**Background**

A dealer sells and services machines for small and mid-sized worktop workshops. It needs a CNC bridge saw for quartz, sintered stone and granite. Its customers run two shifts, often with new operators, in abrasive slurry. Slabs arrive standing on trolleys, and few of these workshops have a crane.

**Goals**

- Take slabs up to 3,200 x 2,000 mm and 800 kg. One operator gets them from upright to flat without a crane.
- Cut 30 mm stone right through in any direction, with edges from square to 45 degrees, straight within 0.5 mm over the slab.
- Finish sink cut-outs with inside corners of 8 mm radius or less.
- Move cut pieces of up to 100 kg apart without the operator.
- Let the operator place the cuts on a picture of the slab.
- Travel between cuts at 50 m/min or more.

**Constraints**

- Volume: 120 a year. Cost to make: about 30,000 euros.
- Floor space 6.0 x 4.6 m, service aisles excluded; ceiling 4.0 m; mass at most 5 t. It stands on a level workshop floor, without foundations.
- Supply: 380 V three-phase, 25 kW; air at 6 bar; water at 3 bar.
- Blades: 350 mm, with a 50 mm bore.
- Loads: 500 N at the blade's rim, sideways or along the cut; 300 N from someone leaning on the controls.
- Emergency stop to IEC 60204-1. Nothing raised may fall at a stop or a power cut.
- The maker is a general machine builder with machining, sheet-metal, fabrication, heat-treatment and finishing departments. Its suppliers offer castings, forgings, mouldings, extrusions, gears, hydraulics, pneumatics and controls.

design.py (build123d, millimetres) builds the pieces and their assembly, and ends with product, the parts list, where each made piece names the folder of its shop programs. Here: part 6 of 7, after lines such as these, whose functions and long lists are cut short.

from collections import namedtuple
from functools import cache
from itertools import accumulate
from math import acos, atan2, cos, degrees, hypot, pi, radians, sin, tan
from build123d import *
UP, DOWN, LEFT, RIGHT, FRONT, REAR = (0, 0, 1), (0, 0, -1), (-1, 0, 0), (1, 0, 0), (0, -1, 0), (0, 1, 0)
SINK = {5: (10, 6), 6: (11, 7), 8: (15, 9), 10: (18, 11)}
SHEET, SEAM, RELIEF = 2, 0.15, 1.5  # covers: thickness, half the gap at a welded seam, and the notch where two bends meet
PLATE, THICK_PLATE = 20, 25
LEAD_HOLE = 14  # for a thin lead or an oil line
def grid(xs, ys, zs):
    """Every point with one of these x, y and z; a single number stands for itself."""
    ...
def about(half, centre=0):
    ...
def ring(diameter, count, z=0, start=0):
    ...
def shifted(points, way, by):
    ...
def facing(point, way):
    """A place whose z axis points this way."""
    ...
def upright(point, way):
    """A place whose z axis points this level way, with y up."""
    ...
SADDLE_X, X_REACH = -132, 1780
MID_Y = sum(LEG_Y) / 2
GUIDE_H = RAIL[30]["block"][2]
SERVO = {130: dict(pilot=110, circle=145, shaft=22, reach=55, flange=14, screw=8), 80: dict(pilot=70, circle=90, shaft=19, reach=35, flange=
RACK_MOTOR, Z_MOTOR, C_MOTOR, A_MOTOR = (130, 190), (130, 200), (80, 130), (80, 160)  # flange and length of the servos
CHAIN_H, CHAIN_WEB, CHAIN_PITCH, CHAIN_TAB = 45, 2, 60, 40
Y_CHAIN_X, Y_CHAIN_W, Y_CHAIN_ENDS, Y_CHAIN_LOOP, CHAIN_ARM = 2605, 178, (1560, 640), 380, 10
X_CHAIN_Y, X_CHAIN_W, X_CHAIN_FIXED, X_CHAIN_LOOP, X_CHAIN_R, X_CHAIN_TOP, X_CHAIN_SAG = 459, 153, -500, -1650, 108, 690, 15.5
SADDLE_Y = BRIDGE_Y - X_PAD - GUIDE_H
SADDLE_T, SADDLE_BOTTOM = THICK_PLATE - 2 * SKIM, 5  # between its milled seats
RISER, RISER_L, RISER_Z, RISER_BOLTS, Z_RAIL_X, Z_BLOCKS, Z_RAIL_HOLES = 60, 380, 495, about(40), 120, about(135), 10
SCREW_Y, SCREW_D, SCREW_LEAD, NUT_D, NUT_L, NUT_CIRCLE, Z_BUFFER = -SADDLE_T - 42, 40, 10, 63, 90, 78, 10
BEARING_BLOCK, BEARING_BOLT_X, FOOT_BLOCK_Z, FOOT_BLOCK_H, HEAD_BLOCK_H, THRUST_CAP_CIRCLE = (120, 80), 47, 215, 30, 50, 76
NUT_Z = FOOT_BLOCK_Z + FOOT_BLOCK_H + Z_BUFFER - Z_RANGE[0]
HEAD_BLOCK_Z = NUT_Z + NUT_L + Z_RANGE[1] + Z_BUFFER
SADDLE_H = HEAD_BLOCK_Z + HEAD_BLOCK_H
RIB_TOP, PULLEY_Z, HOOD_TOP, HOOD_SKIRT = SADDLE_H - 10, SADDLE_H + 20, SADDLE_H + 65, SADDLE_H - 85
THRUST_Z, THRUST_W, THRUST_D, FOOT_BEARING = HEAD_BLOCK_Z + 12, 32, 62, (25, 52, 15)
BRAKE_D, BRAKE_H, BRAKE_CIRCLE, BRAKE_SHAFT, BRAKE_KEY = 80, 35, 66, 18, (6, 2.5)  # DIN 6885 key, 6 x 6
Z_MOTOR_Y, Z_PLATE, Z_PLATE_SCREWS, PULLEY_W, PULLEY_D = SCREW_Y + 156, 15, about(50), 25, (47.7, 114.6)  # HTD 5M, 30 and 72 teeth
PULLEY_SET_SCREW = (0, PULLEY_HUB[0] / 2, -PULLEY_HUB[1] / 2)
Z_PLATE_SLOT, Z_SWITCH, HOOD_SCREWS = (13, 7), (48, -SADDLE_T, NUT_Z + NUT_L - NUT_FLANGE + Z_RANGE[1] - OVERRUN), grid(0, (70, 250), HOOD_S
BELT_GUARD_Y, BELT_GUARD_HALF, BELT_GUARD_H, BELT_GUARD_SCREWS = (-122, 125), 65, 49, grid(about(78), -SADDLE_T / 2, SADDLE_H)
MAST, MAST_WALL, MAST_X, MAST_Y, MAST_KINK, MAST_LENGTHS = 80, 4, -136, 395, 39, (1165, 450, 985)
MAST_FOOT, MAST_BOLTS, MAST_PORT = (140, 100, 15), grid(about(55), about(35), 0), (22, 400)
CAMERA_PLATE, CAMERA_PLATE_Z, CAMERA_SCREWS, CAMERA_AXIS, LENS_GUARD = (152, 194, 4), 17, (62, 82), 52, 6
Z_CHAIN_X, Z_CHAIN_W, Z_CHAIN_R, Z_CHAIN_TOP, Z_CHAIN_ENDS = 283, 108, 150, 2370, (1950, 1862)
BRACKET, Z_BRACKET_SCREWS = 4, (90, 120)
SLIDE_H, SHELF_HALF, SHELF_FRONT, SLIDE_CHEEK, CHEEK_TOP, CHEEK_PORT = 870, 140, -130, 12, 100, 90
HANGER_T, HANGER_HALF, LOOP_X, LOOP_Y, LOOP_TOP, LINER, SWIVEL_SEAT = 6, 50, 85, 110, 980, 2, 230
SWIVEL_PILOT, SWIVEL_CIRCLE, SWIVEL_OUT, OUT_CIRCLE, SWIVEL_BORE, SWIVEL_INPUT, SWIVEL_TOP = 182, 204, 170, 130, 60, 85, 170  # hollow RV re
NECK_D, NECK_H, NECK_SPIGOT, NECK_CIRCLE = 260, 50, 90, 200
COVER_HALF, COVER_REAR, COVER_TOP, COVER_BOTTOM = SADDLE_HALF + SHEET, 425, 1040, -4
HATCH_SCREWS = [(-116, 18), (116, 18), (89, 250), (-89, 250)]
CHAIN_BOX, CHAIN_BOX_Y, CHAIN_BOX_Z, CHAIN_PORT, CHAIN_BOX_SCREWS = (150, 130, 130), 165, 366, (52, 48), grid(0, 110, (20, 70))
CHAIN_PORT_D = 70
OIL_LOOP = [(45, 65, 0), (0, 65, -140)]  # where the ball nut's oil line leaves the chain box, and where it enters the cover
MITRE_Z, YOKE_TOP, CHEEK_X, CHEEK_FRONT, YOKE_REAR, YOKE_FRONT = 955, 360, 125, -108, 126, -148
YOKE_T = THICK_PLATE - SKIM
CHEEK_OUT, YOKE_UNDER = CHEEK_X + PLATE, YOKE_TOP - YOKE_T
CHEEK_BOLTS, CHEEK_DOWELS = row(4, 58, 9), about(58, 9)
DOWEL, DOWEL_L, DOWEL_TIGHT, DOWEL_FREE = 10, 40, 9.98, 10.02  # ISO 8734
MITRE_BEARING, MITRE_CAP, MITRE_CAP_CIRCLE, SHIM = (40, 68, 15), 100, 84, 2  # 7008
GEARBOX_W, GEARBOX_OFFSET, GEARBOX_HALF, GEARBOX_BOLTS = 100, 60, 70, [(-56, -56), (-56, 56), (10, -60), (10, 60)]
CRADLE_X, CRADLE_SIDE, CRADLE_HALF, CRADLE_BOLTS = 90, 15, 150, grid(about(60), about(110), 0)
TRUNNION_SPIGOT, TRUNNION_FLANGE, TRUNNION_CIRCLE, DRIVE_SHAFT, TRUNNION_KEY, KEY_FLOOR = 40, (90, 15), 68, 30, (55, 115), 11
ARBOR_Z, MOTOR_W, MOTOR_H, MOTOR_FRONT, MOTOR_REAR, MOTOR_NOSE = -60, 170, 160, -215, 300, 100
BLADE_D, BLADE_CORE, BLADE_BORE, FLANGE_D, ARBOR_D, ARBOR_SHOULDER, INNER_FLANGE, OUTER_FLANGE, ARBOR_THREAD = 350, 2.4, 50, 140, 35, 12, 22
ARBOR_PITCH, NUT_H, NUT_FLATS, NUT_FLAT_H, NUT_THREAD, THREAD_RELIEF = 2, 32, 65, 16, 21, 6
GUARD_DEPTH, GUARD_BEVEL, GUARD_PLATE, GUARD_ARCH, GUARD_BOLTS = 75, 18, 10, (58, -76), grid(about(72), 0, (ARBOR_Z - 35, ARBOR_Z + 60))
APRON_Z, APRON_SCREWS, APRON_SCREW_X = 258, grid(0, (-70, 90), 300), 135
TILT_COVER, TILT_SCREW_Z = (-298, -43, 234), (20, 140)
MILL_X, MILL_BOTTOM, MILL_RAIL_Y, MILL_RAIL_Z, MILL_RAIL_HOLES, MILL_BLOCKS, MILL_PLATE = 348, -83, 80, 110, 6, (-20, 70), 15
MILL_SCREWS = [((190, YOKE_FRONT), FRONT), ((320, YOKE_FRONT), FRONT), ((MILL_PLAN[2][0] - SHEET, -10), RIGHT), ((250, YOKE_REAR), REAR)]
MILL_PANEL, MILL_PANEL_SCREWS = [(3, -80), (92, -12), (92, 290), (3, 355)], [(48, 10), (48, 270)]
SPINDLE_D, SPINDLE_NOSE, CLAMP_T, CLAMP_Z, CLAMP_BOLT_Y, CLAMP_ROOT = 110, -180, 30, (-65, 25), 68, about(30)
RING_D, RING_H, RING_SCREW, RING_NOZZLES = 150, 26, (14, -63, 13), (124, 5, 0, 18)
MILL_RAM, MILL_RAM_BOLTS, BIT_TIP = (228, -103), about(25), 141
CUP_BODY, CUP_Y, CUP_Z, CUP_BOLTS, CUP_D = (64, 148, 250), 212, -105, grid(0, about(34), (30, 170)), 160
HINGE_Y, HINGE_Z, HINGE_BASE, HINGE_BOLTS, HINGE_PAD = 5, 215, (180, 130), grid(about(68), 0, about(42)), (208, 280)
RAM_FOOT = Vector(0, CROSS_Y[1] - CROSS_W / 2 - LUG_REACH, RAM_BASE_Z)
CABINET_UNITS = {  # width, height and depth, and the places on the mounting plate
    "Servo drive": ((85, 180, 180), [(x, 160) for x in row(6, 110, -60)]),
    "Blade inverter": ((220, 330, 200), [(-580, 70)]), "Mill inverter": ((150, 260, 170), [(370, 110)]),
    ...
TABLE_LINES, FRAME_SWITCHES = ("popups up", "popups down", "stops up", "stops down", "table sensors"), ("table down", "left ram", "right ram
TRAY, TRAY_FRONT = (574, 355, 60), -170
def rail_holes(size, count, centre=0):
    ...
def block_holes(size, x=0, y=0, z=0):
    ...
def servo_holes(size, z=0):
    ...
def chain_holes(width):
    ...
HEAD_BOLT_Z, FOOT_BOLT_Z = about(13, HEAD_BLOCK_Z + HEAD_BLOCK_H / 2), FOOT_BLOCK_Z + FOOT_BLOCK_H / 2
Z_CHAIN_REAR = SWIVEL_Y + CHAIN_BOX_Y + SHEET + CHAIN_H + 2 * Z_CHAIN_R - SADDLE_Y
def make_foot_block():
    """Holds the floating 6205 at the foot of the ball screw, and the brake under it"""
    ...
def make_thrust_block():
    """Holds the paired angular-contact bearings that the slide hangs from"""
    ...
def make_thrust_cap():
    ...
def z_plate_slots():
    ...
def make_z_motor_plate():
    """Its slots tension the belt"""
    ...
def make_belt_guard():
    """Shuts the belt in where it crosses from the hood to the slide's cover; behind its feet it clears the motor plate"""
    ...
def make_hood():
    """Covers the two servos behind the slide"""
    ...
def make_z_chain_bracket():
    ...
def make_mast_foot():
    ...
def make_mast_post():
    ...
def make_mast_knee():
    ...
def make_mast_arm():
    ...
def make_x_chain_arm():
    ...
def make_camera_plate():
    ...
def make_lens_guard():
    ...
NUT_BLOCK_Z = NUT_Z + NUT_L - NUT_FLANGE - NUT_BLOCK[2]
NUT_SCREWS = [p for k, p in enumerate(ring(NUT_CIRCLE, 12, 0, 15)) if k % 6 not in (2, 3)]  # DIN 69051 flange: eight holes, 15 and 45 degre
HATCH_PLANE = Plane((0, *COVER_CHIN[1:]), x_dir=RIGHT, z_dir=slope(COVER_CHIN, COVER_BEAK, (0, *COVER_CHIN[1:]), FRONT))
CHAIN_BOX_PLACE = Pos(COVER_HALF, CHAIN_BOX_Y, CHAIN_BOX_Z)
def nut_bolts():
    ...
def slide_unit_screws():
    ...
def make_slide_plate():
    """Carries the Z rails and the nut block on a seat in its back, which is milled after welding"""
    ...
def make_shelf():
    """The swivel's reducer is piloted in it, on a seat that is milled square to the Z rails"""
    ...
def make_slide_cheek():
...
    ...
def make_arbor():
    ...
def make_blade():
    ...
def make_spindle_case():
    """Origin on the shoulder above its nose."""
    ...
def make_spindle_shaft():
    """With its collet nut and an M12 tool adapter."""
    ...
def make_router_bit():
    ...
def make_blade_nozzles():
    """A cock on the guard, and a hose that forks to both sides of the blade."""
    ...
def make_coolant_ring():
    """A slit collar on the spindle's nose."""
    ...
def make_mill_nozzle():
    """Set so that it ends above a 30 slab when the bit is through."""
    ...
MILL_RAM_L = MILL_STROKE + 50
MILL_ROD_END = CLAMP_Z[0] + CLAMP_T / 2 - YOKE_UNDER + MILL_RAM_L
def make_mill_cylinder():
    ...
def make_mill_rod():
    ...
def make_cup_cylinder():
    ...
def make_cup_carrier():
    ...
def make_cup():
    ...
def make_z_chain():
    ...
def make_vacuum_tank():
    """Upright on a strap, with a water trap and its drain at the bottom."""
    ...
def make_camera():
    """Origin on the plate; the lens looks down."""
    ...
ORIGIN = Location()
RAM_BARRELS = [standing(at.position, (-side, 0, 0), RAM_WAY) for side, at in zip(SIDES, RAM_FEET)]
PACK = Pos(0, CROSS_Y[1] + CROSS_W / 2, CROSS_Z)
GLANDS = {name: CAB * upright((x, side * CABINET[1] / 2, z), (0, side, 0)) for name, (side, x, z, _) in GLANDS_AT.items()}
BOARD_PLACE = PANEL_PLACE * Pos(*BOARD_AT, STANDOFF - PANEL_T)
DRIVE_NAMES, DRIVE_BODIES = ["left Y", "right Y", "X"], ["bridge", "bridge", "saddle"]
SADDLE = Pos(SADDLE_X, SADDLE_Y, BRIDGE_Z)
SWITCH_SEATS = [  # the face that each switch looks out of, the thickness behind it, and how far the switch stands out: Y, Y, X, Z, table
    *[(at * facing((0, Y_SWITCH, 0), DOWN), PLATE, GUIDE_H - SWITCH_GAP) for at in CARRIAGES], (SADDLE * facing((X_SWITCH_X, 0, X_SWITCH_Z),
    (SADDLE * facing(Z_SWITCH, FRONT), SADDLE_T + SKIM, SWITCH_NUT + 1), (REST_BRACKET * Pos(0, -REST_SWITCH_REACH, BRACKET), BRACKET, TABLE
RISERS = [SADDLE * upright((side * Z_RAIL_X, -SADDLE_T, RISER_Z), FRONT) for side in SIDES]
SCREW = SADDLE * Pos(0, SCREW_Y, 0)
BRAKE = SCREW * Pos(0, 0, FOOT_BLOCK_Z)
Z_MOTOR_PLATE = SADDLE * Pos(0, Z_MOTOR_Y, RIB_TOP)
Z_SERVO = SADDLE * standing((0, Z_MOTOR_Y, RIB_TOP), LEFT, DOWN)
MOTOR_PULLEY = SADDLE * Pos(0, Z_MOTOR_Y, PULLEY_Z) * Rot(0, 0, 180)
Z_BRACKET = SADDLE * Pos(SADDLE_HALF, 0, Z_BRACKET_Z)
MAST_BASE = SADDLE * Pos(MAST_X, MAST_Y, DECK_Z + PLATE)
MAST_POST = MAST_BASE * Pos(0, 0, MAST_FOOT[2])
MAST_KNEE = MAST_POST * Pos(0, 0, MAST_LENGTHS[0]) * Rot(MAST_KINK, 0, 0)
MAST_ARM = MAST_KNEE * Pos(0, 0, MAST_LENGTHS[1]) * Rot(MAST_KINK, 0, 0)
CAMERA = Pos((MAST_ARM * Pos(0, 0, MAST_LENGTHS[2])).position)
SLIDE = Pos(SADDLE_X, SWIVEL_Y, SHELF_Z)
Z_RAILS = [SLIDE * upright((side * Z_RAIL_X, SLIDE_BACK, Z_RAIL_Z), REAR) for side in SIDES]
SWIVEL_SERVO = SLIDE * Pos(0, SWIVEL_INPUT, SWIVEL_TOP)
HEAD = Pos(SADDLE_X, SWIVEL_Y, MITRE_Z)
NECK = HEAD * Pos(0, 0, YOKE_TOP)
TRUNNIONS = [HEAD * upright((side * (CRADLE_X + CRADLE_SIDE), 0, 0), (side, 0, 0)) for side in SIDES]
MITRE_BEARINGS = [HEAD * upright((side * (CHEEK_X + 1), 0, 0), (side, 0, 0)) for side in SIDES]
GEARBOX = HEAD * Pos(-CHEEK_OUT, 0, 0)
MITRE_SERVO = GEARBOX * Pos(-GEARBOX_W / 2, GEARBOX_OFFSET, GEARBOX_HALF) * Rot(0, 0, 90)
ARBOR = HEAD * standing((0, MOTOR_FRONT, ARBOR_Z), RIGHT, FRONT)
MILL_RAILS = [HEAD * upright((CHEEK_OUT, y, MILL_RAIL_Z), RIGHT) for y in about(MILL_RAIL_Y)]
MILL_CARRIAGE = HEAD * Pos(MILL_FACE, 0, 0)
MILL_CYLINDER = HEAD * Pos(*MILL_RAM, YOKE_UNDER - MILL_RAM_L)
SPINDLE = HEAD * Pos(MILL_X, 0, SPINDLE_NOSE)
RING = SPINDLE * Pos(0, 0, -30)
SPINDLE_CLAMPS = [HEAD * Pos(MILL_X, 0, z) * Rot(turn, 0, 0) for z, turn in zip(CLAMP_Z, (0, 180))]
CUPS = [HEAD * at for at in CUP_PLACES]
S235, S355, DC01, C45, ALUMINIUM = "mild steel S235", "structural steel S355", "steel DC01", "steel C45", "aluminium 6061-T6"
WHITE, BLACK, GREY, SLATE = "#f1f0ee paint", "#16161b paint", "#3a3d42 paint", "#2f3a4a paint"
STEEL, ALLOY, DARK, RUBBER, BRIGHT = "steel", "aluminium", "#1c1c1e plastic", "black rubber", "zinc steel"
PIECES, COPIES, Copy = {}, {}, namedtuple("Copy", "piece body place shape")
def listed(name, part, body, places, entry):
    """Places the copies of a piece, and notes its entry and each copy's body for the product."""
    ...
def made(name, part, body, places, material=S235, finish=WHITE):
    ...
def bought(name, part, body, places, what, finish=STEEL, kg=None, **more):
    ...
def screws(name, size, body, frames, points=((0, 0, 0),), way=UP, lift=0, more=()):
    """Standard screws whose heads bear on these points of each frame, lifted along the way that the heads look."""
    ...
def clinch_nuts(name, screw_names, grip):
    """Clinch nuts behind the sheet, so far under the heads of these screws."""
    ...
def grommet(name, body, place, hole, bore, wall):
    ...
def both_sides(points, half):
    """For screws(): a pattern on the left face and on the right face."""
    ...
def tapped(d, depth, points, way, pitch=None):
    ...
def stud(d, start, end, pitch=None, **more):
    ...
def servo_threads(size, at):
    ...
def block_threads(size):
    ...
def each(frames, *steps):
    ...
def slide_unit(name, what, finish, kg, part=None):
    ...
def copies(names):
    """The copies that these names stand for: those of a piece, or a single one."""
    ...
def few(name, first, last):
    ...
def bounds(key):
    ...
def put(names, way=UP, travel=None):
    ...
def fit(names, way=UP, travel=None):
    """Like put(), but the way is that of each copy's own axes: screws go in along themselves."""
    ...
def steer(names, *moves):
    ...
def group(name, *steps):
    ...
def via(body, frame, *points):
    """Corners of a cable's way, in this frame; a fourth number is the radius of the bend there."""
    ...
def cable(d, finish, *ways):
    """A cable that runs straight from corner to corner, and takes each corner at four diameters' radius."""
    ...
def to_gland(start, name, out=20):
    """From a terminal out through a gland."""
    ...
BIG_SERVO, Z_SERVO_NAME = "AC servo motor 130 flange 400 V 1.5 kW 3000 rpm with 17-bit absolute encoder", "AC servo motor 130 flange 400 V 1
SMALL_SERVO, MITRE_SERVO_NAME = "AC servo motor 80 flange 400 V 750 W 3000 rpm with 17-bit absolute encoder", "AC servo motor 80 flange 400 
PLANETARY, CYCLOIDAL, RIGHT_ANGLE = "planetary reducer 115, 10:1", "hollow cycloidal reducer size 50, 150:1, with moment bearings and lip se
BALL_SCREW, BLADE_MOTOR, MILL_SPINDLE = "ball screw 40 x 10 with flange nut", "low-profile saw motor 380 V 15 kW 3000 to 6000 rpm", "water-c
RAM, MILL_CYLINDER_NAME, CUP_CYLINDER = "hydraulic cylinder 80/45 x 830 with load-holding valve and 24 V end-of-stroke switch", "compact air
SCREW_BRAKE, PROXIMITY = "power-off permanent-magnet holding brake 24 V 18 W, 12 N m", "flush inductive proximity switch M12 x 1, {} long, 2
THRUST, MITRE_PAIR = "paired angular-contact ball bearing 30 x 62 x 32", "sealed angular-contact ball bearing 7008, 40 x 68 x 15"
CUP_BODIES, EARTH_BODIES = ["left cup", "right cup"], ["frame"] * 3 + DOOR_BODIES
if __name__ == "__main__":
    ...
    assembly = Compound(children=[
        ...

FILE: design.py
        *bought("Z block", make_guide_block(30), "saddle", each(RISERS, *[Pos(0, z, RISER + GUIDE_H) * Rot(0, 180, 0) for z in Z_BLOCKS]), "linear guide ball block HGH30CA", STEEL, 0.9, threads=block_threads(30)),  # Z block
        *screws("Z block screw", "ISO4762 M8x60", "saddle", RISERS, [p for z in Z_BLOCKS for p in block_holes(30, 0, z, SINK[8][1])], DOWN),  # Z block screw
        *screws("Riser bolt", "ISO4762 M12x80", "saddle", RISERS, grid(0, RISER_BOLTS, RISER)),  # Riser bolt
        *bought("Ball screw", make_ball_screw(), "Z screw", SCREW, BALL_SCREW, STEEL, 5.5, threads=stud(30, THRUST_Z + THRUST_W, PULLEY_Z, 1.5)),  # Ball screw
        *bought("Ball nut", make_ball_nut(), "slide", SCREW * Pos(0, 0, NUT_Z), BALL_SCREW, STEEL, 1.6),  # Ball nut
        *made("Nut block", make_nut_block(), "slide", SCREW * Pos(0, 0, NUT_BLOCK_Z), S235, "blackened steel"),  # Nut block
        *screws("Ball nut screw", "ISO4762 M8x30", "slide", SCREW, NUT_SCREWS, UP, NUT_Z + NUT_L),  # Ball nut screw
        *made("Foot block", make_foot_block(), "saddle", SCREW * Pos(0, 0, FOOT_BLOCK_Z), S235, "blackened steel"),  # Foot block
        *bought("Foot bearing inner", sleeve(FOOT_BEARING[0], 33.6, FOOT_BEARING[2]), "Z screw", SCREW * Pos(0, 0, FOOT_BLOCK_Z + 10), "sealed ball bearing 6205-2RS, 25 x 52 x 15"),  # Foot bearing inner
        *bought("Foot bearing outer", sleeve(33.7, *FOOT_BEARING[1:]), "saddle", SCREW * Pos(0, 0, FOOT_BLOCK_Z + 10), "sealed ball bearing 6205-2RS, 25 x 52 x 15"),  # Foot bearing outer
        *bought("Brake case", make_brake_case(), "saddle", BRAKE, SCREW_BRAKE, "blackened steel", 1),  # Brake case
        *bought("Brake hub", make_brake_hub(), "Z screw", BRAKE, SCREW_BRAKE, STEEL, 0.2),  # Brake hub
        *screws("Brake screw", "ISO4762 M5x45", "saddle", BRAKE, ring(BRAKE_CIRCLE, 4, -BRAKE_H, 45), DOWN),  # Brake screw
        *made("Thrust block", make_thrust_block(), "saddle", SCREW * Pos(0, 0, HEAD_BLOCK_Z), S235, "blackened steel"),  # Thrust block
        *bought("Thrust bearing inner", sleeve(30, 42, THRUST_W), "Z screw", SCREW * Pos(0, 0, THRUST_Z), THRUST),  # Thrust bearing inner
        *bought("Thrust bearing outer", sleeve(42.1, THRUST_D, THRUST_W), "saddle", SCREW * Pos(0, 0, THRUST_Z), THRUST),  # Thrust bearing outer
        *bought("Locknut", hex_nut(30, 36, 12), "Z screw", SCREW * Pos(0, 0, THRUST_Z + THRUST_W), "bearing locknut M30 x 1.5", "blackened steel", threads=tapped(30, 12, [(0, 0, 12)], UP, 1.5)),  # Locknut

        *made("Thrust cap", make_thrust_cap(), "saddle", SCREW * Pos(0, 0, SADDLE_H), S235, "blackened steel"),  # Thrust cap
        *screws("Thrust cap screw", "ISO7380 M6x20", "saddle", SCREW, ring(THRUST_CAP_CIRCLE, 4, SADDLE_H + 8, 45)),  # Thrust cap screw
        *bought("Z buffer", sleeve(42, 62, Z_BUFFER), "saddle", [SCREW * Pos(0, 0, z) for z in (FOOT_BLOCK_Z + FOOT_BLOCK_H, HEAD_BLOCK_Z - Z_BUFFER)], "polyurethane buffer ring 42 x 62 x 10", RUBBER, 0.03),  # Z buffer
        *screws("Bearing block bolt", "ISO4762 M10x100", "saddle", SADDLE, grid(about(BEARING_BOLT_X), -SADDLE_T, (*HEAD_BOLT_Z, FOOT_BOLT_Z)), FRONT, BEARING_BLOCK[1]),  # Bearing block bolt
        *made("Z motor plate", make_z_motor_plate(), "saddle", Z_MOTOR_PLATE, S235, GREY),  # Z motor plate
        *listed("Z motor plate washer", sleeve(6.4, 12, 1.6), "saddle", [Z_MOTOR_PLATE * Pos(p) for p in shifted(z_plate_slots(), UP, Z_PLATE)], {"bought": "ISO7089 M6"}),  # Z motor plate washer
        *screws("Z motor plate screw", "ISO4762 M6x25", "saddle", Z_MOTOR_PLATE, z_plate_slots(), UP, Z_PLATE + 1.6),  # Z motor plate screw
        *bought("Z servo", make_servo_case(*Z_MOTOR), "saddle", Z_SERVO, Z_SERVO_NAME, BLACK, 6.4),  # Z servo
        *bought("Z servo rotor", make_servo_rotor(*Z_MOTOR), "Z rotor", Z_SERVO, Z_SERVO_NAME, STEEL, 2.6),  # Z servo rotor
        *screws("Z servo screw", "ISO4762 M8x25", "saddle", Z_SERVO, servo_holes(130, SERVO[130]["flange"])),  # Z servo screw
        *bought("Motor pulley", make_pulley(PULLEY_D[0], hub=True), "Z rotor", MOTOR_PULLEY, "flanged timing pulley HTD 5M, 30 teeth", STEEL, threads=tapped(6, 11, [PULLEY_SET_SCREW], REAR)),  # Motor pulley
        *bought("Pulley set screw", make_set_screw(), "Z rotor", MOTOR_PULLEY * facing(PULLEY_SET_SCREW, REAR) * Pos(0, 0, -1), "ISO4026 M6x10"),  # Pulley set screw
        *bought("Screw pulley", make_pulley(PULLEY_D[1]), "Z screw", SCREW * Pos(0, 0, PULLEY_Z), "flanged timing pulley HTD 5M, 72 teeth", ALLOY),  # Screw pulley
        *bought("Belt", make_belt(), "saddle", SCREW * Pos(0, 0, PULLEY_Z + 2.5), "timing belt HTD 575-5M-20", RUBBER, 0.05),  # Belt
        *made("Belt guard", make_belt_guard(), "saddle", SADDLE, DC01, BLACK),  # Belt guard
        *screws("Belt guard screw", "ISO7380 M5x10", "saddle", SADDLE, BELT_GUARD_SCREWS, UP, SHEET),  # Belt guard screw
        *made("Hood", make_hood(), "saddle", SADDLE, DC01, BLACK),  # Hood
        *screws("Hood screw", "ISO7380 M5x10", "saddle", SADDLE, **both_sides(HOOD_SCREWS, COVER_HALF)),  # Hood screw
        *made("Z chain bracket", make_z_chain_bracket(), "saddle", Z_BRACKET, S235, GREY),  # Z chain bracket
        *screws("Z bracket screw", "ISO4762 M5x12", "saddle", Z_BRACKET, grid(BRACKET, Z_BRACKET_SCREWS, 0), RIGHT),  # Z bracket screw
        *bought("Z chain", make_z_chain(), "saddle", upright((SADDLE_X + Z_CHAIN_X, 0, 0), RIGHT), "cable chain 35 x 100, R 150, with end brackets", DARK, 1.6, material="PA6-GF30"),  # Z chain
        *screws("Z chain screw", "ISO7380 M4x6", "saddle", upright((SADDLE_X + Z_CHAIN_X, SADDLE_Y + Z_CHAIN_REAR, Z_CHAIN_ENDS[0] - CHAIN_TAB), FRONT), grid(chain_holes(Z_CHAIN_W), 0, CHAIN_WEB)),  # Z chain screw
        *made("Mast foot", make_mast_foot(), "saddle", MAST_BASE),  # Mast foot
        *made("Mast post", make_mast_post(), "saddle", MAST_POST),  # Mast post
        *made("Mast knee", make_mast_knee(), "saddle", MAST_KNEE),  # Mast knee
        *made("Mast arm", make_mast_arm(), "saddle", MAST_ARM),  # Mast arm
        *made("X chain arm", make_x_chain_arm(), "saddle", SADDLE * Pos(MAST_X, MAST_Y + MAST / 2, X_CHAIN_TOP - CHAIN_H / 2 - CHAIN_ARM)),  # X chain arm
        *made("Camera plate", make_camera_plate(), "saddle", CAMERA),  # Camera plate
        *made("Lens guard", make_lens_guard(), "saddle", CAMERA * Pos(0, -CAMERA_AXIS, CAMERA_PLATE_Z - CAMERA_PLATE[1] / 2)),  # Lens guard
        *screws("Mast bolt", "ISO4762 M10x30", "saddle", MAST_BASE, MAST_BOLTS, UP, MAST_FOOT[2]),  # Mast bolt
        *grommet("Mast grommet", "saddle", [MAST_POST * facing((MAST / 2, 0, MAST_PORT[1]), RIGHT), CAMERA * facing((0, -CAMERA_PLATE[2], 0), FRONT)], MAST_PORT[0], 14, MAST_WALL),  # Mast grommet
        *bought("Camera", make_camera(), "saddle", CAMERA, "industrial camera, PoE 4 W, with lens", "#2a2224 paint", 0.6, threads=tapped(4, 10, grid(0, -CAMERA_PLATE[2], CAMERA_SCREWS), REAR)),  # Camera
        *screws("Camera screw", "ISO4762 M4x12", "saddle", CAMERA, grid(0, 0, CAMERA_SCREWS), REAR),  # Camera screw
        # ---- slide and swivel
        *made("Slide plate", make_slide_plate(), "slide", SLIDE, S235, GREY),  # Slide plate
        *made("Shelf", make_shelf(), "slide", SLIDE, S235, GREY),  # Shelf
        *made("Slide cheek", make_slide_cheek(), "slide", [SLIDE * Pos(x, 0, 0) for x in (-SHELF_HALF, SHELF_HALF - SLIDE_CHEEK)], S235, GREY),  # Slide cheek
        *made("Cable hanger", make_cable_hanger(), "slide", SLIDE * Pos(0, 0, SLIDE_H), S235, GREY),  # Cable hanger
        *grommet("Hanger grommet", "slide", SLIDE * Pos(0, 0, SLIDE_H + HANGER_T), CHAIN_PORT_D, SWIVEL_BORE - 2 * LINER, HANGER_T),  # Hanger grommet
        *bought("Z rail", make_rail(30, Z_RAIL_HOLES), "slide", Z_RAILS, "profile rail HGR30 x 800", STEEL, 3.6),  # Z rail
        *screws("Z rail screw", "ISO4762 M8x30", "slide", Z_RAILS, grid(0, rail_holes(30, Z_RAIL_HOLES), 14)),  # Z rail screw
        *screws("Nut block bolt", "ISO4762 M10x40", "slide", SLIDE, nut_bolts(), FRONT),  # Nut block bolt
        *bought("Swivel case", make_swivel_case(), "slide", SLIDE, CYCLOIDAL, GREY, 11, threads=servo_threads(80, (0, SWIVEL_INPUT, SWIVEL_TOP))),  # Swivel case
        *bought("Swivel output", make_swivel_output(), "yoke", SLIDE, CYCLOIDAL, STEEL, 12, threads=tapped(10, 25, ring(OUT_CIRCLE, 6, -5), DOWN)),  # Swivel output
        *bought("Swivel input", make_input_shaft(80, 18, 74), "C rotor", SWIVEL_SERVO, CYCLOIDAL, STEEL, 0.2),  # Swivel input
        *bought("Bore liner", make_bore_liner(), "yoke", SLIDE, "polyamide cable sleeve 60 x 56 with collar", DARK, material="PA6"),  # Bore liner
        *screws("Swivel screw", "ISO4762 M8x35", "slide", SLIDE, ring(SWIVEL_CIRCLE, 6, 2 * PLATE)),  # Swivel screw
        *bought("Swivel servo", make_servo_case(*C_MOTOR), "slide", SWIVEL_SERVO, SMALL_SERVO, BLACK, 2.1),  # Swivel servo
        *bought("Swivel servo rotor", make_servo_rotor(*C_MOTOR), "C rotor", SWIVEL_SERVO, SMALL_SERVO, STEEL, 0.8),  # Swivel servo rotor
        *screws("Swivel servo screw", "ISO4762 M6x25", "slide", SWIVEL_SERVO, servo_holes(80, SERVO[80]["flange"])),  # Swivel servo screw
        *slide_unit("Valve island", "pneumatic valve island 24 V, 4 valves of 2 W, one of them latching, with 10 inputs", ALLOY, 1.2),  # Valve island
        *slide_unit("Vacuum ejector", "vacuum ejector, -0.85 bar, with check valve, blow-off port and vacuum switch 24 V", DARK, 0.3),  # Vacuum ejector
        *slide_unit("Vacuum tank", "vacuum reservoir 2.4 l with water separator and automatic drain", ALLOY, 1.3, make_vacuum_tank()),  # Vacuum tank
        *slide_unit("Water valve", "twin solenoid water valve G1/2, 24 V, 2 x 6 W, with pressure switch", "brass", 0.7),  # Water valve
        *screws("Slide unit screw", "ISO4762 M5x12", "slide", SLIDE, slide_unit_screws(), FRONT, 3),  # Slide unit screw
        *made("Lower cover", make_lower_cover(), "slide", SLIDE, DC01),  # Lower cover
        *made("Cover cheek", make_cover_cheek(), "slide", SLIDE, DC01),  # Cover cheek
        *made("Upper cover", make_upper_cover(), "slide", SLIDE, DC01, BLACK),  # Upper cover
        *made("Cover lid", make_cover_lid(), "slide", SLIDE, DC01, BLACK),  # Cover lid
        *screws("Slide cover screw", "ISO7380 M5x10", "slide", SLIDE, **both_sides(cover_screws("lower", 0) + cover_screws("upper", 0), COVER_HALF)),  # Slide cover screw
        *made("Hatch", make_hatch(), "slide", SLIDE * HATCH_PLANE.location, DC01),  # Hatch
        *screws("Hatch screw", "ISO7380 M4x6", "slide", SLIDE * HATCH_PLANE.location, HATCH_SCREWS, UP, SHEET),  # Hatch screw
        *clinch_nuts("Hatch nut", "Hatch screw", 2 * SHEET),  # Hatch nut
        *made("Chain box", make_chain_box(), "slide", SLIDE * CHAIN_BOX_PLACE, DC01),  # Chain box
        *screws("Chain box screw", "ISO7380 M4x6", "slide", SLIDE * CHAIN_BOX_PLACE, CHAIN_BOX_SCREWS, RIGHT, SHEET),  # Chain box screw
        *clinch_nuts("Chain box nut", "Chain box screw", 2 * SHEET),  # Chain box nut
        *grommet("Port grommet", "slide", SLIDE * CHAIN_BOX_PLACE * facing((SHEET, *CHAIN_PORT), RIGHT), CHAIN_PORT_D, 62, 2 * SHEET),  # Port grommet
        *grommet("Oil grommet", "slide", each([SLIDE * CHAIN_BOX_PLACE], facing(OIL_LOOP[0], DOWN), facing(OIL_LOOP[1], RIGHT)), LEAD_HOLE, 5, SHEET),  # Oil grommet
        *screws("Chain end screw", "ISO7380 M4x8", "slide", SLIDE * CHAIN_BOX_PLACE, chain_box_tab(), FRONT, SHEET),  # Chain end screw
        *listed("Chain end nut", hex_nut(4, 7, 3.2), "slide", [SLIDE * CHAIN_BOX_PLACE * facing(p, REAR) for p in shifted(chain_box_tab(), REAR, CHAIN_WEB)], {"bought": "ISO4032 M4"}),  # Chain end nut
        # ---- yoke and mitre axis
        *made("Neck", make_neck(), "yoke", NECK, ALUMINIUM, ALLOY),  # Neck
        *screws("Neck screw", "ISO4762 M10x55", "yoke", NECK, ring(OUT_CIRCLE, 6, SINK[10][1]), DOWN),  # Neck screw
        *made("Yoke top", make_yoke_top(), "yoke", HEAD, S235, GREY),  # Yoke top
        *made("Right cheek", make_right_cheek(), "yoke", HEAD * Pos(CHEEK_X, 0, 0), S235, GREY),  # Right cheek
        *screws("Yoke screw", "ISO4762 M10x45", "yoke", HEAD, ring(NECK_CIRCLE, 6, YOKE_UNDER, 30), DOWN),  # Yoke screw
        *made("Left cheek", make_left_cheek(), "yoke", HEAD * Pos(-CHEEK_X, 0, 0), S235, GREY),  # Left cheek
        *screws("Cheek screw", "ISO4762 M10x25", "yoke", HEAD, grid(-CHEEK_OUT, CHEEK_BOLTS, YOKE_SCREW_Z), LEFT, -SINK[10][1]),  # Cheek screw
        *bought("Cheek dowel", make_dowel(), "yoke", [HEAD * facing(p, LEFT) for p in grid(-CHEEK_OUT, CHEEK_DOWELS, YOKE_SCREW_Z)], f"hardened dowel pin ISO 8734, {DOWEL} x {DOWEL_L}"),  # Cheek dowel
        *bought("Mitre bearing inner", make_mitre_ring(False), "cradle", MITRE_BEARINGS, MITRE_PAIR),  # Mitre bearing inner
        *bought("Mitre bearing outer", make_mitre_ring(True), "yoke", MITRE_BEARINGS, MITRE_PAIR),  # Mitre bearing outer
        *bought("Mitre shim", make_shim(), "yoke", HEAD * upright((CHEEK_OUT, 0, 0), RIGHT), "laminated peel shim 100 x 68.5 x 2, in leaves of 0.025", "stainless steel"),  # Mitre shim
        *made("Mitre cap", make_mitre_cap(), "yoke", HEAD * upright((CHEEK_OUT + SHIM, 0, 0), RIGHT), S235, "nickel"),  # Mitre cap
        *screws("Mitre cap screw", "ISO7380 M6x20", "yoke", HEAD, mitre_cap_screws(), RIGHT, CHEEK_OUT + SHIM + 8),  # Mitre cap screw
        *bought("Gearbox case", make_gearbox_case(), "yoke", GEARBOX, RIGHT_ANGLE, ALLOY, 5, threads=servo_threads(80, (-GEARBOX_W / 2, GEARBOX_OFFSET, GEARBOX_HALF))),  # Gearbox case
        *bought("Gearbox output", make_gearbox_output(), "cradle", GEARBOX * upright((0, 0, 0), LEFT), RIGHT_ANGLE, STEEL, 2.2),  # Gearbox output
        *bought("Gearbox input", make_input_shaft(80, 18, 108), "A rotor", MITRE_SERVO, RIGHT_ANGLE, STEEL, 0.3),  # Gearbox input
        *screws("Gearbox screw", "ISO4762 M8x110", "yoke", GEARBOX, [(-GEARBOX_W, y, z) for y, z in GEARBOX_BOLTS], LEFT),  # Gearbox screw
        *bought("Mitre servo", make_servo_case(*A_MOTOR), "yoke", MITRE_SERVO, MITRE_SERVO_NAME, BLACK, 2.8),  # Mitre servo
        *bought("Mitre servo rotor", make_servo_rotor(*A_MOTOR), "A rotor", MITRE_SERVO, MITRE_SERVO_NAME, STEEL, 0.9),  # Mitre servo rotor
        *screws("Mitre servo screw", "ISO4762 M6x25", "yoke", MITRE_SERVO, servo_holes(80, SERVO[80]["flange"])),  # Mitre servo screw
        *made("Apron", make_apron(), "yoke", HEAD, DC01),  # Apron
        *screws("Apron screw", "ISO7380 M5x10", "yoke", HEAD, shifted(APRON_SCREWS, LEFT, CHEEK_OUT), LEFT, SHEET, [([(APRON_SCREW_X, YOKE_FRONT, YOKE_SCREW_Z)], FRONT)]),  # Apron screw
        *made("Tilt cover", make_tilt_cover(), "yoke", HEAD, DC01),  # Tilt cover
        *screws("Tilt cover screw", "ISO7380 M5x10", "yoke", HEAD, grid(-CHEEK_X - PLATE / 2, CHEEK_FRONT, TILT_SCREW_Z), FRONT, SHEET),  # Tilt cover screw
        # ---- cradle, blade and guard
        *made("Cradle top", make_cradle_top(), "cradle", HEAD * Pos(0, 0, ARBOR_Z + MOTOR_H / 2), S235, GREY),  # Cradle top
        *made("Cradle side", make_cradle_side(), "cradle", each(TRUNNIONS, Pos(0, 0, -CRADLE_SIDE)), S235, GREY),  # Cradle side
        *made("Drive trunnion", make_drive_trunnion(), "cradle", TRUNNIONS[0], C45, "nickel"),  # Drive trunnion
        *made("Trunnion", make_trunnion(), "cradle", TRUNNIONS[1], C45, "nickel"),  # Trunnion
        *bought("Key", make_key(), "cradle", TRUNNIONS[0], "parallel key DIN 6885 A, 8 x 7 x 60"),  # Key
        *screws("Trunnion screw", "ISO4762 M8x20", "cradle", TRUNNIONS, ring(TRUNNION_CIRCLE, 6, TRUNNION_FLANGE[1] - SINK[8][1], 30)),  # Trunnion screw
        *bought("Blade motor", make_blade_motor(), "cradle", ARBOR, BLADE_MOTOR, "#c9cbcc paint", 48,
                threads=tapped(8, 20, [(x, z - ARBOR_Z, 0) for x, _, z in GUARD_BOLTS], UP) + tapped(10, 22, [(x, MOTOR_H / 2, MOTOR_FRONT - y) for x, y, _ in CRADLE_BOLTS], REAR)),  # Blade motor
        *bought("Arbor", make_arbor(), "blade", ARBOR, BLADE_MOTOR, STEEL, 16, threads=stud(ARBOR_THREAD, *ARBOR_STUD, ARBOR_PITCH, left=True)),  # Arbor
        *screws("Blade motor screw", "ISO4762 M10x35", "cradle", HEAD, CRADLE_BOLTS, UP, ARBOR_Z + MOTOR_H / 2 + PLATE),  # Blade motor screw
        *made("Guard plate", make_guard_plate(), "cradle", HEAD, "aluminium 5052-H32"),  # Guard plate
        *screws("Guard plate screw", "ISO4762 M8x25", "cradle", HEAD, GUARD_BOLTS, FRONT, GUARD_PLATE - MOTOR_FRONT),  # Guard plate screw
        *made("Inner flange", make_inner_flange(), "blade", ARBOR * Pos(0, 0, ARBOR_SHOULDER), "stainless steel 304", "stainless steel"),  # Inner flange
        *bought("Blade", make_blade(), "blade", ARBOR * Pos(0, 0, BLADE_FACE), "continuous-rim diamond blade 350 x 3.2 x 50", "stainless steel"),  # Blade
        *made("Outer flange", make_outer_flange(), "blade", ARBOR * Pos(0, 0, BLADE_FACE + BLADE_CORE), C45, "#e01b1b paint"),  # Outer flange
        *made("Arbor nut", make_arbor_nut(), "blade", ARBOR * Pos(0, 0, NUT_FACE), C45, "#e01b1b paint"),  # Arbor nut
        *made("Guard", make_guard(), "cradle", HEAD, DC01),  # Guard
        *screws("Guard screw", "ISO7380 M5x10", "cradle", HEAD, *GUARD_SCREWS[0], 0, GUARD_SCREWS[1:]),  # Guard screw
        *bought("Blade nozzles", make_blade_nozzles(), "cradle", HEAD, "jointed coolant hose set 1/2 inch with cock and fork", "#17539e plastic", 0.2),  # Blade nozzles
        *screws("Nozzle screw", "ISO7380 M4x8", "cradle", HEAD * GUARD_SLOPE.location, NOZZLE_SCREWS, UP, 3),  # Nozzle screw
        *clinch_nuts("Nozzle nut", "Nozzle screw", 3 + SHEET),  # Nozzle nut
        # ---- milling spindle and cups
        *bought("Mill rail", make_rail(20, MILL_RAIL_HOLES), "yoke", MILL_RAILS, "profile rail HGR20 x 360", STEEL, 0.8),  # Mill rail
        *screws("Mill rail screw", "ISO4762 M5x20", "yoke", MILL_RAILS, grid(0, rail_holes(20, MILL_RAIL_HOLES), 9)),  # Mill rail screw
        *bought("Mill block", make_guide_block(20), "mill slide", each(MILL_RAILS, *[Pos(0, z - MILL_RAIL_Z) for z in MILL_BLOCKS]), "linear guide ball block HGH20CA with oil cartridge", STEEL, 0.3, threads=block_threads(20)),  # Mill block
        *made("Mill carriage", make_mill_carriage(), "mill slide", MILL_CARRIAGE, ALUMINIUM, ALLOY),  # Mill carriage
        *screws("Mill block screw", "ISO4762 M5x14", "mill slide", MILL_CARRIAGE, mill_block_holes(), RIGHT, -SINK[5][1]),  # Mill block screw
        *made("Spindle clamp", make_spindle_clamp(), "mill slide", SPINDLE_CLAMPS, ALUMINIUM, ALLOY),  # Spindle clamp
        *screws("Spindle clamp screw", "ISO4762 M8x25", "mill slide", MILL_CARRIAGE, grid(SINK[8][1], CLAMP_ROOT, CLAMP_Z), LEFT),  # Spindle clamp screw
        *made("Clamp cap", make_clamp_cap(), "mill slide", SPINDLE_CLAMPS, ALUMINIUM, ALLOY),  # Clamp cap
        *screws("Clamp cap screw", "ISO4762 M8x60", "mill slide", SPINDLE_CLAMPS, grid(40, about(CLAMP_BOLT_Y), 0), RIGHT),  # Clamp cap screw
        *bought("Mill spindle", make_spindle_case(), "mill slide", SPINDLE, MILL_SPINDLE, "stainless steel", 11),  # Mill spindle
        *bought("Mill shaft", make_spindle_shaft(), "mill tool", SPINDLE, MILL_SPINDLE, "blackened steel", 3.5, threads=tapped(12, 17, [(0, 0, -107)], DOWN)),  # Mill shaft
        *bought("Finger bit", make_router_bit(), "mill tool", SPINDLE, "diamond finger bit 14 with M12 shank", "blackened steel", threads=stud(12, -93, -107)),  # Finger bit
        *bought("Coolant ring", make_coolant_ring(), "mill slide", RING, "clamp-on coolant ring for an 80 mm spindle nose", "chrome", 0.8, threads=tapped(8, 14, ring(*RING_NOZZLES), DOWN) + tapped(6, 15, [(-1, *RING_SCREW[1:])], RIGHT)),  # Coolant ring
        *screws("Ring screw", "ISO4762 M6x25", "mill slide", RING, [RING_SCREW], RIGHT),  # Ring screw
        *bought("Mill nozzle", make_mill_nozzle(), "mill slide", [RING * Pos(p) * Rot(0, 0, degrees(atan2(p[1], p[0]))) for p in ring(*RING_NOZZLES)], "jointed coolant hose 1/4 inch", "#3a1fb5 plastic", 0.02, threads=stud(8, 10, 0)),  # Mill nozzle
        *bought("Mill cylinder", make_mill_cylinder(), "yoke", MILL_CYLINDER, MILL_CYLINDER_NAME, ALLOY, 1.1, threads=tapped(8, 18, grid(MILL_RAM_BOLTS, MILL_RAM_BOLTS, MILL_RAM_L), UP)),  # Mill cylinder
        *bought("Mill rod", make_mill_rod(), "mill slide", MILL_CYLINDER, MILL_CYLINDER_NAME, "chrome", 0.4, threads=tapped(10, 22, [(0, 0, MILL_ROD_END)], DOWN)),  # Mill rod
        *screws("Mill cylinder screw", "ISO4762 M8x30", "yoke", MILL_CYLINDER, grid(MILL_RAM_BOLTS, MILL_RAM_BOLTS, MILL_RAM_L + YOKE_T - SINK[8][1])),  # Mill cylinder screw
        *screws("Mill rod screw", "ISO4762 M10x45", "mill slide", MILL_CYLINDER, [(0, 0, MILL_ROD_END - CLAMP_T)], DOWN),  # Mill rod screw
        *made("Mill cover", make_mill_cover(), "yoke", HEAD, DC01),  # Mill cover
        *screws("Mill cover screw", "ISO7380 M5x10", "yoke", HEAD, [], UP, SHEET, [([(x, y, YOKE_SCREW_Z)], way) for (x, y), way in MILL_SCREWS]),  # Mill cover screw
        *made("Mill panel", make_mill_panel(), "yoke", HEAD * MILL_CORNER.location, DC01, "#23222f paint"),  # Mill panel
        *screws("Mill panel screw", "ISO7380 M4x6", "yoke", HEAD * MILL_CORNER.location, MILL_PANEL_SCREWS, UP, SHEET),  # Mill panel screw
        *clinch_nuts("Mill panel nut", "Mill panel screw", 2 * SHEET),  # Mill panel nut
        *bought("Cup cylinder", make_cup_cylinder(), "yoke", CUPS, CUP_CYLINDER, ALLOY, 4.5),  # Cup cylinder
        *bought("Cup carrier", make_cup_carrier(), CUP_BODIES, CUPS, CUP_CYLINDER, STEEL, 3.5, threads=tapped(12, 18, [(0, 0, -26)], DOWN)),  # Cup carrier
        *screws("Cup cylinder screw", "ISO4762 M10x80", "yoke", [at * Rot(0, 0, turn) for at, turn in zip(CUPS, (180, 0))], CUP_BOLTS, RIGHT, CUP_BODY[0] / 2),  # Cup cylinder screw
        *bought("Cup", make_cup(), CUP_BODIES, each(CUPS, Pos(0, 0, -26)), "vacuum cup 160 with M12 stud", RUBBER, 0.6, threads=stud(12, 14, 0)),  # Cup
    ])

    welds = [
        ("Foot plate", "Front leg, Rear leg, Foot rib, Inner foot rib, Inner foot web"),
        ("Front leg, Rear leg", "Foot rib, Front beam, Rear beam, Sill, Gusset, Side beam, Brace, Console stub"),
        ("Front beam, Rear beam", "Inner foot rib, Tie, Gusset, Ram lug"),
        ("Brace web", "Rear leg, Brace"), ("Side beam", "Brace, Beam end plate, Left Y pad, Y pad, Left rear Y pad, Rear Y pad, Long trough, Short trough, Wall tray, Cabinet shell"),
        ("Sill", "Wall tray, Cabinet shell"), ("Console arm", "Console stub, Console post"), ("Console tray", "Console shell"),
        ("Cabinet shell", "Cabinet front end, Cabinet rear end, Panel rail, Cleat"), ("Cabinet front end, Cabinet rear end", "Door post, Front hinge pin, Rear hinge pin"),
        ("Console base", "Console shell"), (few("Earth stud", 1, 2), "Cabinet front end, Cabinet rear end"), (few("Earth stud", 3, 5), "Console base, Front door, Rear door"),
        ("Front door, Rear door", "Front hinge socket, Rear hinge socket, Door stile, Door rail"), ("Cap shell", "Cap cheek"), ("Cap nose", "Cap shell, Cap cheek"), ("Hinge base", "Hinge ear"),
        ("Table side", "Table front, Table rear, Table joist"), ("Table spacer", "Table front, Table rear, Table joist"),
        ("Hinge pad", "Table front, Table spacer, Hinge arm"), ("Table joist", "Ram lug"), ("Keeper post", "Table front, Stop keeper"),
        ("Bridge beam", "Bridge foot, Bulkhead, X pad, Rack pad, Switch dog, Splash strip"), ("Bridge foot", "Y chain arm"),
        ("Left end cover", "Left end lid"), ("Right end cover", "Right end lid"),
        ("Saddle plate", "Saddle rib, Saddle spine, Deck"), ("Saddle rib", "Deck"),
        ("Mast post", "Mast foot, Mast knee, X chain arm"), ("Mast arm", "Mast knee, Camera plate"), ("Camera plate", "Lens guard"),
        ("Slide plate", "Shelf, Slide cheek"), ("Slide cheek", "Shelf, Cable hanger"), ("Upper cover", "Cover lid"), ("Lower cover", "Cover cheek"),
        ("Yoke top", "Right cheek"), ("Cradle top", "Cradle side")]
    clinched = {
        "Leg panel nut, Hook nut": "Left leg cover, Right leg cover", "Cap panel nut": "Cap nose", "Fan nut, Air set nut": "Cabinet front end, Cabinet rear end", "Y chain nut": "Cabinet shell",
        "Button plate nut, Console back nut": "Console shell", "X chain nut": "Chain tray", "End panel nut": "Left end cover, Right end cover", "Hatch nut, Chain box nut": "Lower cover",
        "Nozzle nut": "Guard", "Isolator nut": "Rear door", "Mill panel nut": "Mill cover", "Standoff": "Mounting plate"}
    other_joins = [
        *[("press", nuts, sheet) for nuts, sheet in clinched.items()],
        ("press", "Hinge bush", "Hinge arm"), ("press", "Screw pulley, Foot bearing inner", "Ball screw"), ("press", "Mitre bearing outer", "Left cheek"),
        ("press", "Cheek dowel", "Yoke top"), ("press", "Bore liner", "Swivel output"),
        ("clamp", "Edge trim", "Long trough, Short trough"), ("clamp", "Mill spindle", "Clamp cap, Coolant ring"),
        # The bellows hang on self-adhesive hook-and-loop strips and peel off for service
        ("glue", "Front Y bellows, Rear Y bellows", "Beam end plate, Bellows plate"), ("glue", "Left X bellows, Right X bellows", "Bulkhead, Saddle rib"),
        ("glue", "Z buffer", "Foot block, Thrust block"), ("glue", "Gasket", "Door stile, Door rail"), ("rests", "Keyboard, Mouse", "Console tray")]

    # Every screw and nut on bridge, saddle, slide, head and table is set with medium thread-locker, which is not listed as a join

    def rack_drive(k):
        name, reducer, washers, plate, servo = f"{DRIVE_NAMES[k - 1]} drive", *[few(what, 4 * k - 3, 4 * k) for what in ("Reducer screw", "Motor plate washer", "Motor plate screw", "Rack servo screw")]
        return (group(name, put(f"Motor plate-{k}"), put(f"Reducer case-{k}, Reducer output-{k}, Reducer input-{k}"), fit(reducer), put(f"Pinion-{k}", DOWN), fit(f"Pinion set screw-{k}"))
                + put(f"@{name}", UP, 550) + fit(washers) + fit(plate) + put(f"Rack servo-{k}, Rack servo rotor-{k}", UP, 400) + fit(servo))

    def switch(name, k):
        """It goes through its hole, and gets a nut from each side."""
        return fit(name, DOWN) + fit(f"Switch nut-{2 * k}", UP, 30) + fit(f"Switch nut-{2 * k - 1}", UP, SWITCH_SEATS[k - 1][2] + 5)

    def threaded_on(names, way, rail_end, out):
        """Guide blocks go on over the end of their rail, the farthest first."""
        reach = {key: rail_end - min(Vector(p).dot(Vector(way)) for p in bounds(key)) + 10 for key in copies(names)}
        return [step for key in sorted(reach, key=reach.get, reverse=True) for step in steer(key, (way, reach[key]), (out, 200))]

    order = [
        # the base is welded up on the floor
        put("Foot plate"), put("Levelling nut"), put("Levelling screw"), put("Front leg, Rear leg"), put("Foot rib, Inner foot rib"), put("Inner foot web"), put("Front beam, Rear beam", UP, 950), put("Sill, Tie", UP, 950),
        put("Gusset", UP, 750), put("Wall tray", UP, 750), put("Brace"), put("Brace web"), put("Side beam"), fit("Beam end plate"), put("Left Y pad, Y pad", UP, 200), put("Left rear Y pad, Rear Y pad", UP, 200), fit("Long trough", RIGHT), fit("Short trough", RIGHT),
        put(few("Ram lug", 1, 4), FRONT), put("Console stub", RIGHT), put("Console arm", FRONT), put("Console post", FRONT), fit("Stub bush"),
        group("cabinet", put("Cabinet shell"), put("Cabinet front end", FRONT), put("Cabinet rear end", REAR), put("Panel rail", RIGHT, 500), put("Door post", RIGHT), fit("Cleat", UP, 60), fit(few("Earth stud", 1, 2)),
              put("Front hinge pin", FRONT), put("Rear hinge pin", REAR), fit("Fan nut, Air set nut, Y chain nut"), fit("Hose gland, Cable gland, Mains gland"),
              *[steer(key, ((0, 1 if COPIES[key].place.position.Y < MID_Y else -1, 0), 50), (RIGHT, 260)) for key in copies("Hose gland nut, Cable gland nut, Mains gland nut")]), put("@cabinet", RIGHT, 500),
        *[group(f"cap {k}", put(f"Cap shell-{k}"), put(f"Cap cheek-{k}", RIGHT), put(f"Cap nose-{k}", FRONT), fit(few("Cap panel nut", 4 * k - 3, 4 * k))) + put(f"@cap {k}", FRONT, 60) for k in (1, 2)], fit("Cap screw"), fit("Cap panel"), fit("Cap panel screw"),
        # electrics
        group("panel", put("Mounting plate", RIGHT), put(", ".join(CABINET_UNITS), RIGHT), fit("Unit screw"), put("Standoff", LEFT), put("Valve board", RIGHT), fit("Board screw")), put("@panel", RIGHT, 500),
        fit("Mounting plate screw"), fit("Air filter, Cabinet fan, Air set"), fit("Fan screw, Air set screw"), fit(few("Earth nut", 1, 2)), put("Mullion", RIGHT), fit("Mullion screw"),
        group("front door", put("Front door"), put("Front hinge socket", FRONT), fit(few("Door stile", 1, 2)), fit(few("Door rail", 1, 2)), fit("Earth stud-4"), fit("Earth nut-4"), put("Gasket-1", LEFT),
              put("Lock case-1, Lock cam-1", LEFT), fit(few("Lock screw", 1, 2))), steer("@front door", (UP, 26), (RIGHT, 100)),
        group("rear door", put("Rear door"), put("Rear hinge socket", REAR), fit(few("Door stile", 3, 4)), fit(few("Door rail", 3, 4)), fit("Isolator nut"), fit("Earth stud-5"), fit("Earth nut-5"), put("Gasket-2", LEFT),
              put("Lock case-2, Lock cam-2", LEFT), fit(few("Lock screw", 3, 4))), steer("@rear door", (UP, 26), (RIGHT, 100)),
        fit("Lock handle, Isolator handle"), fit("Lock handle screw, Isolator screw"),
        group("console", put("Console tray"), put("Console base"), put("Console shell"), put("Earth stud-3"), put("Earth nut-3"), fit("Button plate nut, Console back nut"), fit("Panel PC", DOWN, 200), fit("Fascia"), fit("PC screw"), fit("Button plate"), fit("Button plate screw"),
              fit("Hand wheel, Selector, Start button, Hold button, Emergency stop"), fit("Button nut", DOWN), steer("Console terminals", (UP, 60), (REAR, 300)), steer("Console terminal screw", (UP, 60), (REAR, 300))),
        steer("@console", (UP, TRAY[2] + 1), (FRONT, 350)),
        steer("Post screw", (UP, 50), (RIGHT, 140), (REAR, 150)), put("Console back"), fit("Console back screw"), put("Keyboard, Mouse", UP, 30),
        # table and lift
        *[group(f"hinge {k}", put(f"Hinge base-{k}"), put(few("Hinge ear", 2 * k - 1, 2 * k), FRONT)) + put(f"@hinge {k}", FRONT, 100) for k in (1, 2)], fit("Hinge bolt"),
        put("Table rest"), put("Power pack", REAR), fit("Pack screw"), put("Pack cover"), fit("Pack cover screw"),
        group("table switch", put("Switch bracket"), switch("Short switch-2", 5)), put("@table switch", UP, 100), fit("Switch bracket screw"), put("Ram barrel-1, Ram rod-1"), put("Ram barrel-2, Ram rod-2"),
        group("table", put("Table front"), put("Table side"), put("Table rear"), put("Table joist"), put("Table spacer"), put("Hinge pad", DOWN), put("Hinge arm", DOWN), put(few("Ram lug", 5, 8), REAR),
              fit("Hinge bush"), fit("Keeper post"), fit("Stop keeper"), fit("Sensor box-1"), fit(few("Sensor box screw", 1, 2))), put("@table", UP, 1200), *[fit(key) for key in copies("Pin, Pin washer, Pin screw, Grease nipple")], put("Slat"), fit("Slat screw"),
        put("Stop finger", UP), *[put(f"Stop body-{k}, Stop shaft-{k}", FRONT) for k in (1, 2, 3)], fit("Stop screw"),
        put("Popup body-1, Popup rod-1", FRONT), put("Popup body-2, Popup rod-2", FRONT), fit("Popup screw, Air tee"),
        # Y ways and bridge
        put("Y rail, Y rack", UP, 200), fit("Y rail screw, Y rack screw"), threaded_on("Y block", FRONT, -bounds("Y rail-1")[0][1], UP),
        *[group(f"carriage {k}", put(f"{side} carriage"), switch(f"Home switch-{k}", k)) + put(f"@carriage {k}", UP, 150) for k, side in ((1, "Left"), (2, "Right"))],
        fit("Y block screw"), fit("Bellows plate"), fit("Bellows plate screw"), rack_drive(1), rack_drive(2),
        group("bridge", put("Bridge beam"), put("Bridge foot", DOWN), put("Bulkhead"), fit("X pad-3, X pad-4, Switch dog"), fit("X pad-1, X pad-2, X pad-5, X pad-6"),
              put("Rack pad-2"), put("Rack pad-1, Rack pad-3"), put("Splash strip-1", DOWN), put("Splash strip-2", DOWN), put("Y chain arm", RIGHT)), put("@bridge", UP, 100), fit("Bridge bolt"),
        fit("X rail"), put("X rack"), fit("X rail screw, X rack screw"), threaded_on("X block", RIGHT, bounds("X rail-1")[1][0], FRONT),
        put("Stop block", UP, 200), fit("Stop block screw"), fit("Y buffer", UP, 90), fit("X buffer"),
        group("chain tray", put("Chain tray"), fit("X chain nut")), put("@chain tray", REAR, 300), put("Cable tray", REAR), fit("Tray screw"), put("Oiler", UP), fit("Oiler screw"), fit("Oil manifold"), fit("Oil manifold screw"),
        # saddle and the three rack drives
        group("saddle", put("Saddle plate"), put("Saddle rib", REAR), put("Deck", REAR), put("Saddle spine", FRONT), switch("Home switch-3", 3), switch("Short switch-1", 4),
              fit("Saddle manifold"), fit("Saddle manifold screw")), put("@saddle", FRONT, 550), fit("X block screw"), rack_drive(3),
        *[group(f"riser {k}", put(f"Riser-{k}"), put(few("Z block", 2 * k - 1, 2 * k), FRONT), fit(few("Z block screw", 8 * k - 7, 8 * k))) + put(f"@riser {k}", FRONT, 150) for k in (1, 2)], fit("Riser bolt"),
        group("ball screw", put("Ball screw, Ball nut"), put("Nut block", DOWN, 450), fit("Ball nut screw"), put("Z buffer-1", DOWN, 120), put("Z buffer-2", UP, 150), put("Foot bearing inner, Foot bearing outer", DOWN, 80),
              put("Foot block", DOWN, 90), put("Brake case, Brake hub", DOWN), fit("Brake screw"), put("Thrust block", UP, 120), put("Thrust bearing inner, Thrust bearing outer", UP, 120), put("Locknut", UP, 80), put("Thrust cap", UP, 80), fit("Thrust cap screw"), put("Screw pulley")),
        put("@ball screw", FRONT, 200), fit("Bearing block bolt"),
        group("Z drive", put("Z motor plate"), put("Z servo, Z servo rotor", DOWN), fit("Z servo screw"), put("Motor pulley"), fit("Pulley set screw")), put("@Z drive", UP, 320), fit("Z motor plate washer"), fit("Z motor plate screw"),
        [{"put": ["Belt-1"], "in_place": "wound"}],  # the belt is endless: it is laid over the pulleys with the motor slid forward
        put("Belt guard"), fit("Belt guard screw"), put("Hood", UP, 400), fit("Hood screw"), put("Z chain bracket", RIGHT), fit("Z bracket screw"),
        group("mast", put("Mast foot"), put("Mast post"), fit("Mast knee"), fit("Mast arm"), put("X chain arm", REAR), put("Camera plate", FRONT), put("Lens guard", DOWN), fit("Mast grommet"), put("Camera", FRONT), fit("Camera screw")),
        put("@mast", REAR, 200), fit("Mast bolt"),
        # slide and swivel
        group("slide", put("Slide plate"), put("Shelf", FRONT), put("Slide cheek", FRONT), put("Cable hanger"), fit("Hanger grommet"), fit("Z rail"), fit("Z rail screw")), put("@slide", UP, 900), fit("Nut block bolt"),
        put("Valve island, Vacuum ejector, Water valve, Vacuum tank", FRONT, 450), put("Slide unit screw", FRONT, 450),
        steer("Swivel case, Swivel output, Swivel input", (UP, 60), (FRONT, 300)), fit("Swivel screw", UP, 400), put("Bore liner"), put("Swivel servo, Swivel servo rotor"), steer("Swivel servo screw", (UP, 200), (FRONT, 400)),
        put("Neck", DOWN), fit("Neck screw"), group("yoke", put("Yoke top"), put("Right cheek", DOWN)), put("@yoke", DOWN, 100), fit("Yoke screw"), fit("Sensor box-2"), fit(few("Sensor box screw", 3, 4)),
        # cradle and blade
        group("cradle", put("Cradle top"), fit("Cradle side"), fit("Drive trunnion, Trunnion"), fit("Trunnion screw"), fit("Key", RIGHT), put("Blade motor, Arbor", DOWN), fit("Blade motor screw")),
        put("@cradle", LEFT, 400), put("Left cheek", LEFT, 150), fit("Cheek dowel"), fit("Cheek screw"), fit("Mitre bearing inner-1, Mitre bearing outer-1", UP, 130), fit("Mitre bearing inner-2, Mitre bearing outer-2"), fit("Mitre shim"), fit("Mitre cap"), fit("Mitre cap screw"),
        group("mitre drive", put("Gearbox case, Gearbox output, Gearbox input"), put("Mitre servo, Mitre servo rotor"), fit("Mitre servo screw")), put("@mitre drive", LEFT, 130), fit("Gearbox screw"),
        put("Guard plate", FRONT, 120), fit("Guard plate screw"), fit("Inner flange", UP, 100), put("Blade", FRONT, 80), fit("Outer flange", UP, 80), fit("Arbor nut"), group("guard", put("Guard"), fit("Nozzle nut")), put("@guard", FRONT, 100), fit("Guard screw"),
        put("Blade nozzles", RIGHT), fit("Nozzle screw"),
        # milling spindle and cups
        fit("Mill rail"), fit("Mill rail screw"), threaded_on("Mill block", DOWN, -bounds("Mill rail-1")[0][2], RIGHT),
        group("mill carriage", put("Mill carriage"), put("Spindle clamp", RIGHT), fit("Spindle clamp screw")), put("@mill carriage", RIGHT, 300), fit("Mill block screw"),
        put("Mill cylinder, Mill rod", FRONT), fit("Mill cylinder screw, Mill rod screw"), put("Mill spindle, Mill shaft", RIGHT), put("Clamp cap", RIGHT), fit("Clamp cap screw"),
        put("Coolant ring", DOWN, 100), fit("Ring screw", UP, 70), fit("Mill nozzle", DOWN, 30), put("Finger bit", DOWN, 50),
        *[put(f"Cup cylinder-{k}, Cup carrier-{k}", REAR) for k in (1, 2)], fit("Cup cylinder screw"), put("Cup", DOWN),
        # chains, bellows and covers
        put("Y chain", RIGHT), fit("Y chain screw"), put("X chain", UP), fit("X chain screw"),
        group("mill cover", put("Mill cover"), fit("Mill panel nut")), put("@mill cover", RIGHT, 300), fit("Mill cover screw"), fit("Mill panel"), fit("Mill panel screw"), put("Apron", FRONT), fit("Apron screw"), put("Tilt cover", LEFT), fit("Tilt cover screw"),
        group("lower cover", put("Lower cover"), put("Cover cheek", LEFT), fit("Hatch nut, Chain box nut")), put("@lower cover", FRONT, 700), group("upper cover", put("Upper cover"), put("Cover lid")), put("@upper cover", UP, 800), fit("Slide cover screw"), fit("Hatch"), fit("Hatch screw"),
        put("Chain box", RIGHT), fit("Chain box screw"), fit("Port grommet, Oil grommet"), put("Z chain", UP), fit("Z chain screw, Chain end screw"), fit("Chain end nut"),
        put("Front Y bellows, Rear Y bellows"), steer("Left X bellows, Right X bellows", (FRONT, 450)), put("Edge trim", UP, 150),
        *[group(f"{side} end", put(f"{side} end cover"), put(f"{side} end lid"), fit(few("End panel nut", k, k + 3))) + put(f"@{side} end", UP, 560) for side, k in (("Left", 1), ("Right", 5))], fit("End cover screw"), put("End panel", FRONT), fit("End panel screw"),
        group("left leg cover", put("Left leg cover"), fit(few("Leg panel nut", 1, 4))), group("right leg cover", put("Right leg cover"), fit(few("Leg panel nut", 5, 8)), fit("Hook nut")),
        put("@left leg cover", FRONT, 80), put("@right leg cover", FRONT, 80), fit("Leg cover screw"), put("Leg panel", FRONT), fit("Leg panel screw"), fit("Hook"), fit("Hook screw")]

    def from_board(along):
        return (BOARD_PLACE * Pos(along, -30, 12)).position

    def hydraulic_hose(side, port):
        ram = RAM_BARRELS[side > 0]
        return cable(14, RUBBER, via("frame", PACK, (20 * side, 60 + port / 20, -62), (20 * side, 60 + port / 20, -150)), via("frame", ORIGIN, (side * 300, RAM_FOOT.Y + 30, 50)),
                     via("ram barrels", ram, (170, 0, port), (61, 0, port)))

    def to_table(start, name):
        """From the cabinet, under the wall and over the front beam."""
        x, shift = GLANDS[name].position.X, 10 * TABLE_LINES.index(name)
        return to_gland(start, name) + via("frame", ORIGIN, (x, 110, 430), (x, 260 + shift, 60), (2150, 260 + shift, 60), (1950, 240 + shift, 340), (1925, 45 - shift, 335))

    def past_hinge(name):
        """A line hangs slack here, level with the table's axis."""
        return via("frame", ORIGIN, (1700, 30 - 10 * TABLE_LINES.index(name), HINGE_Z - 25))
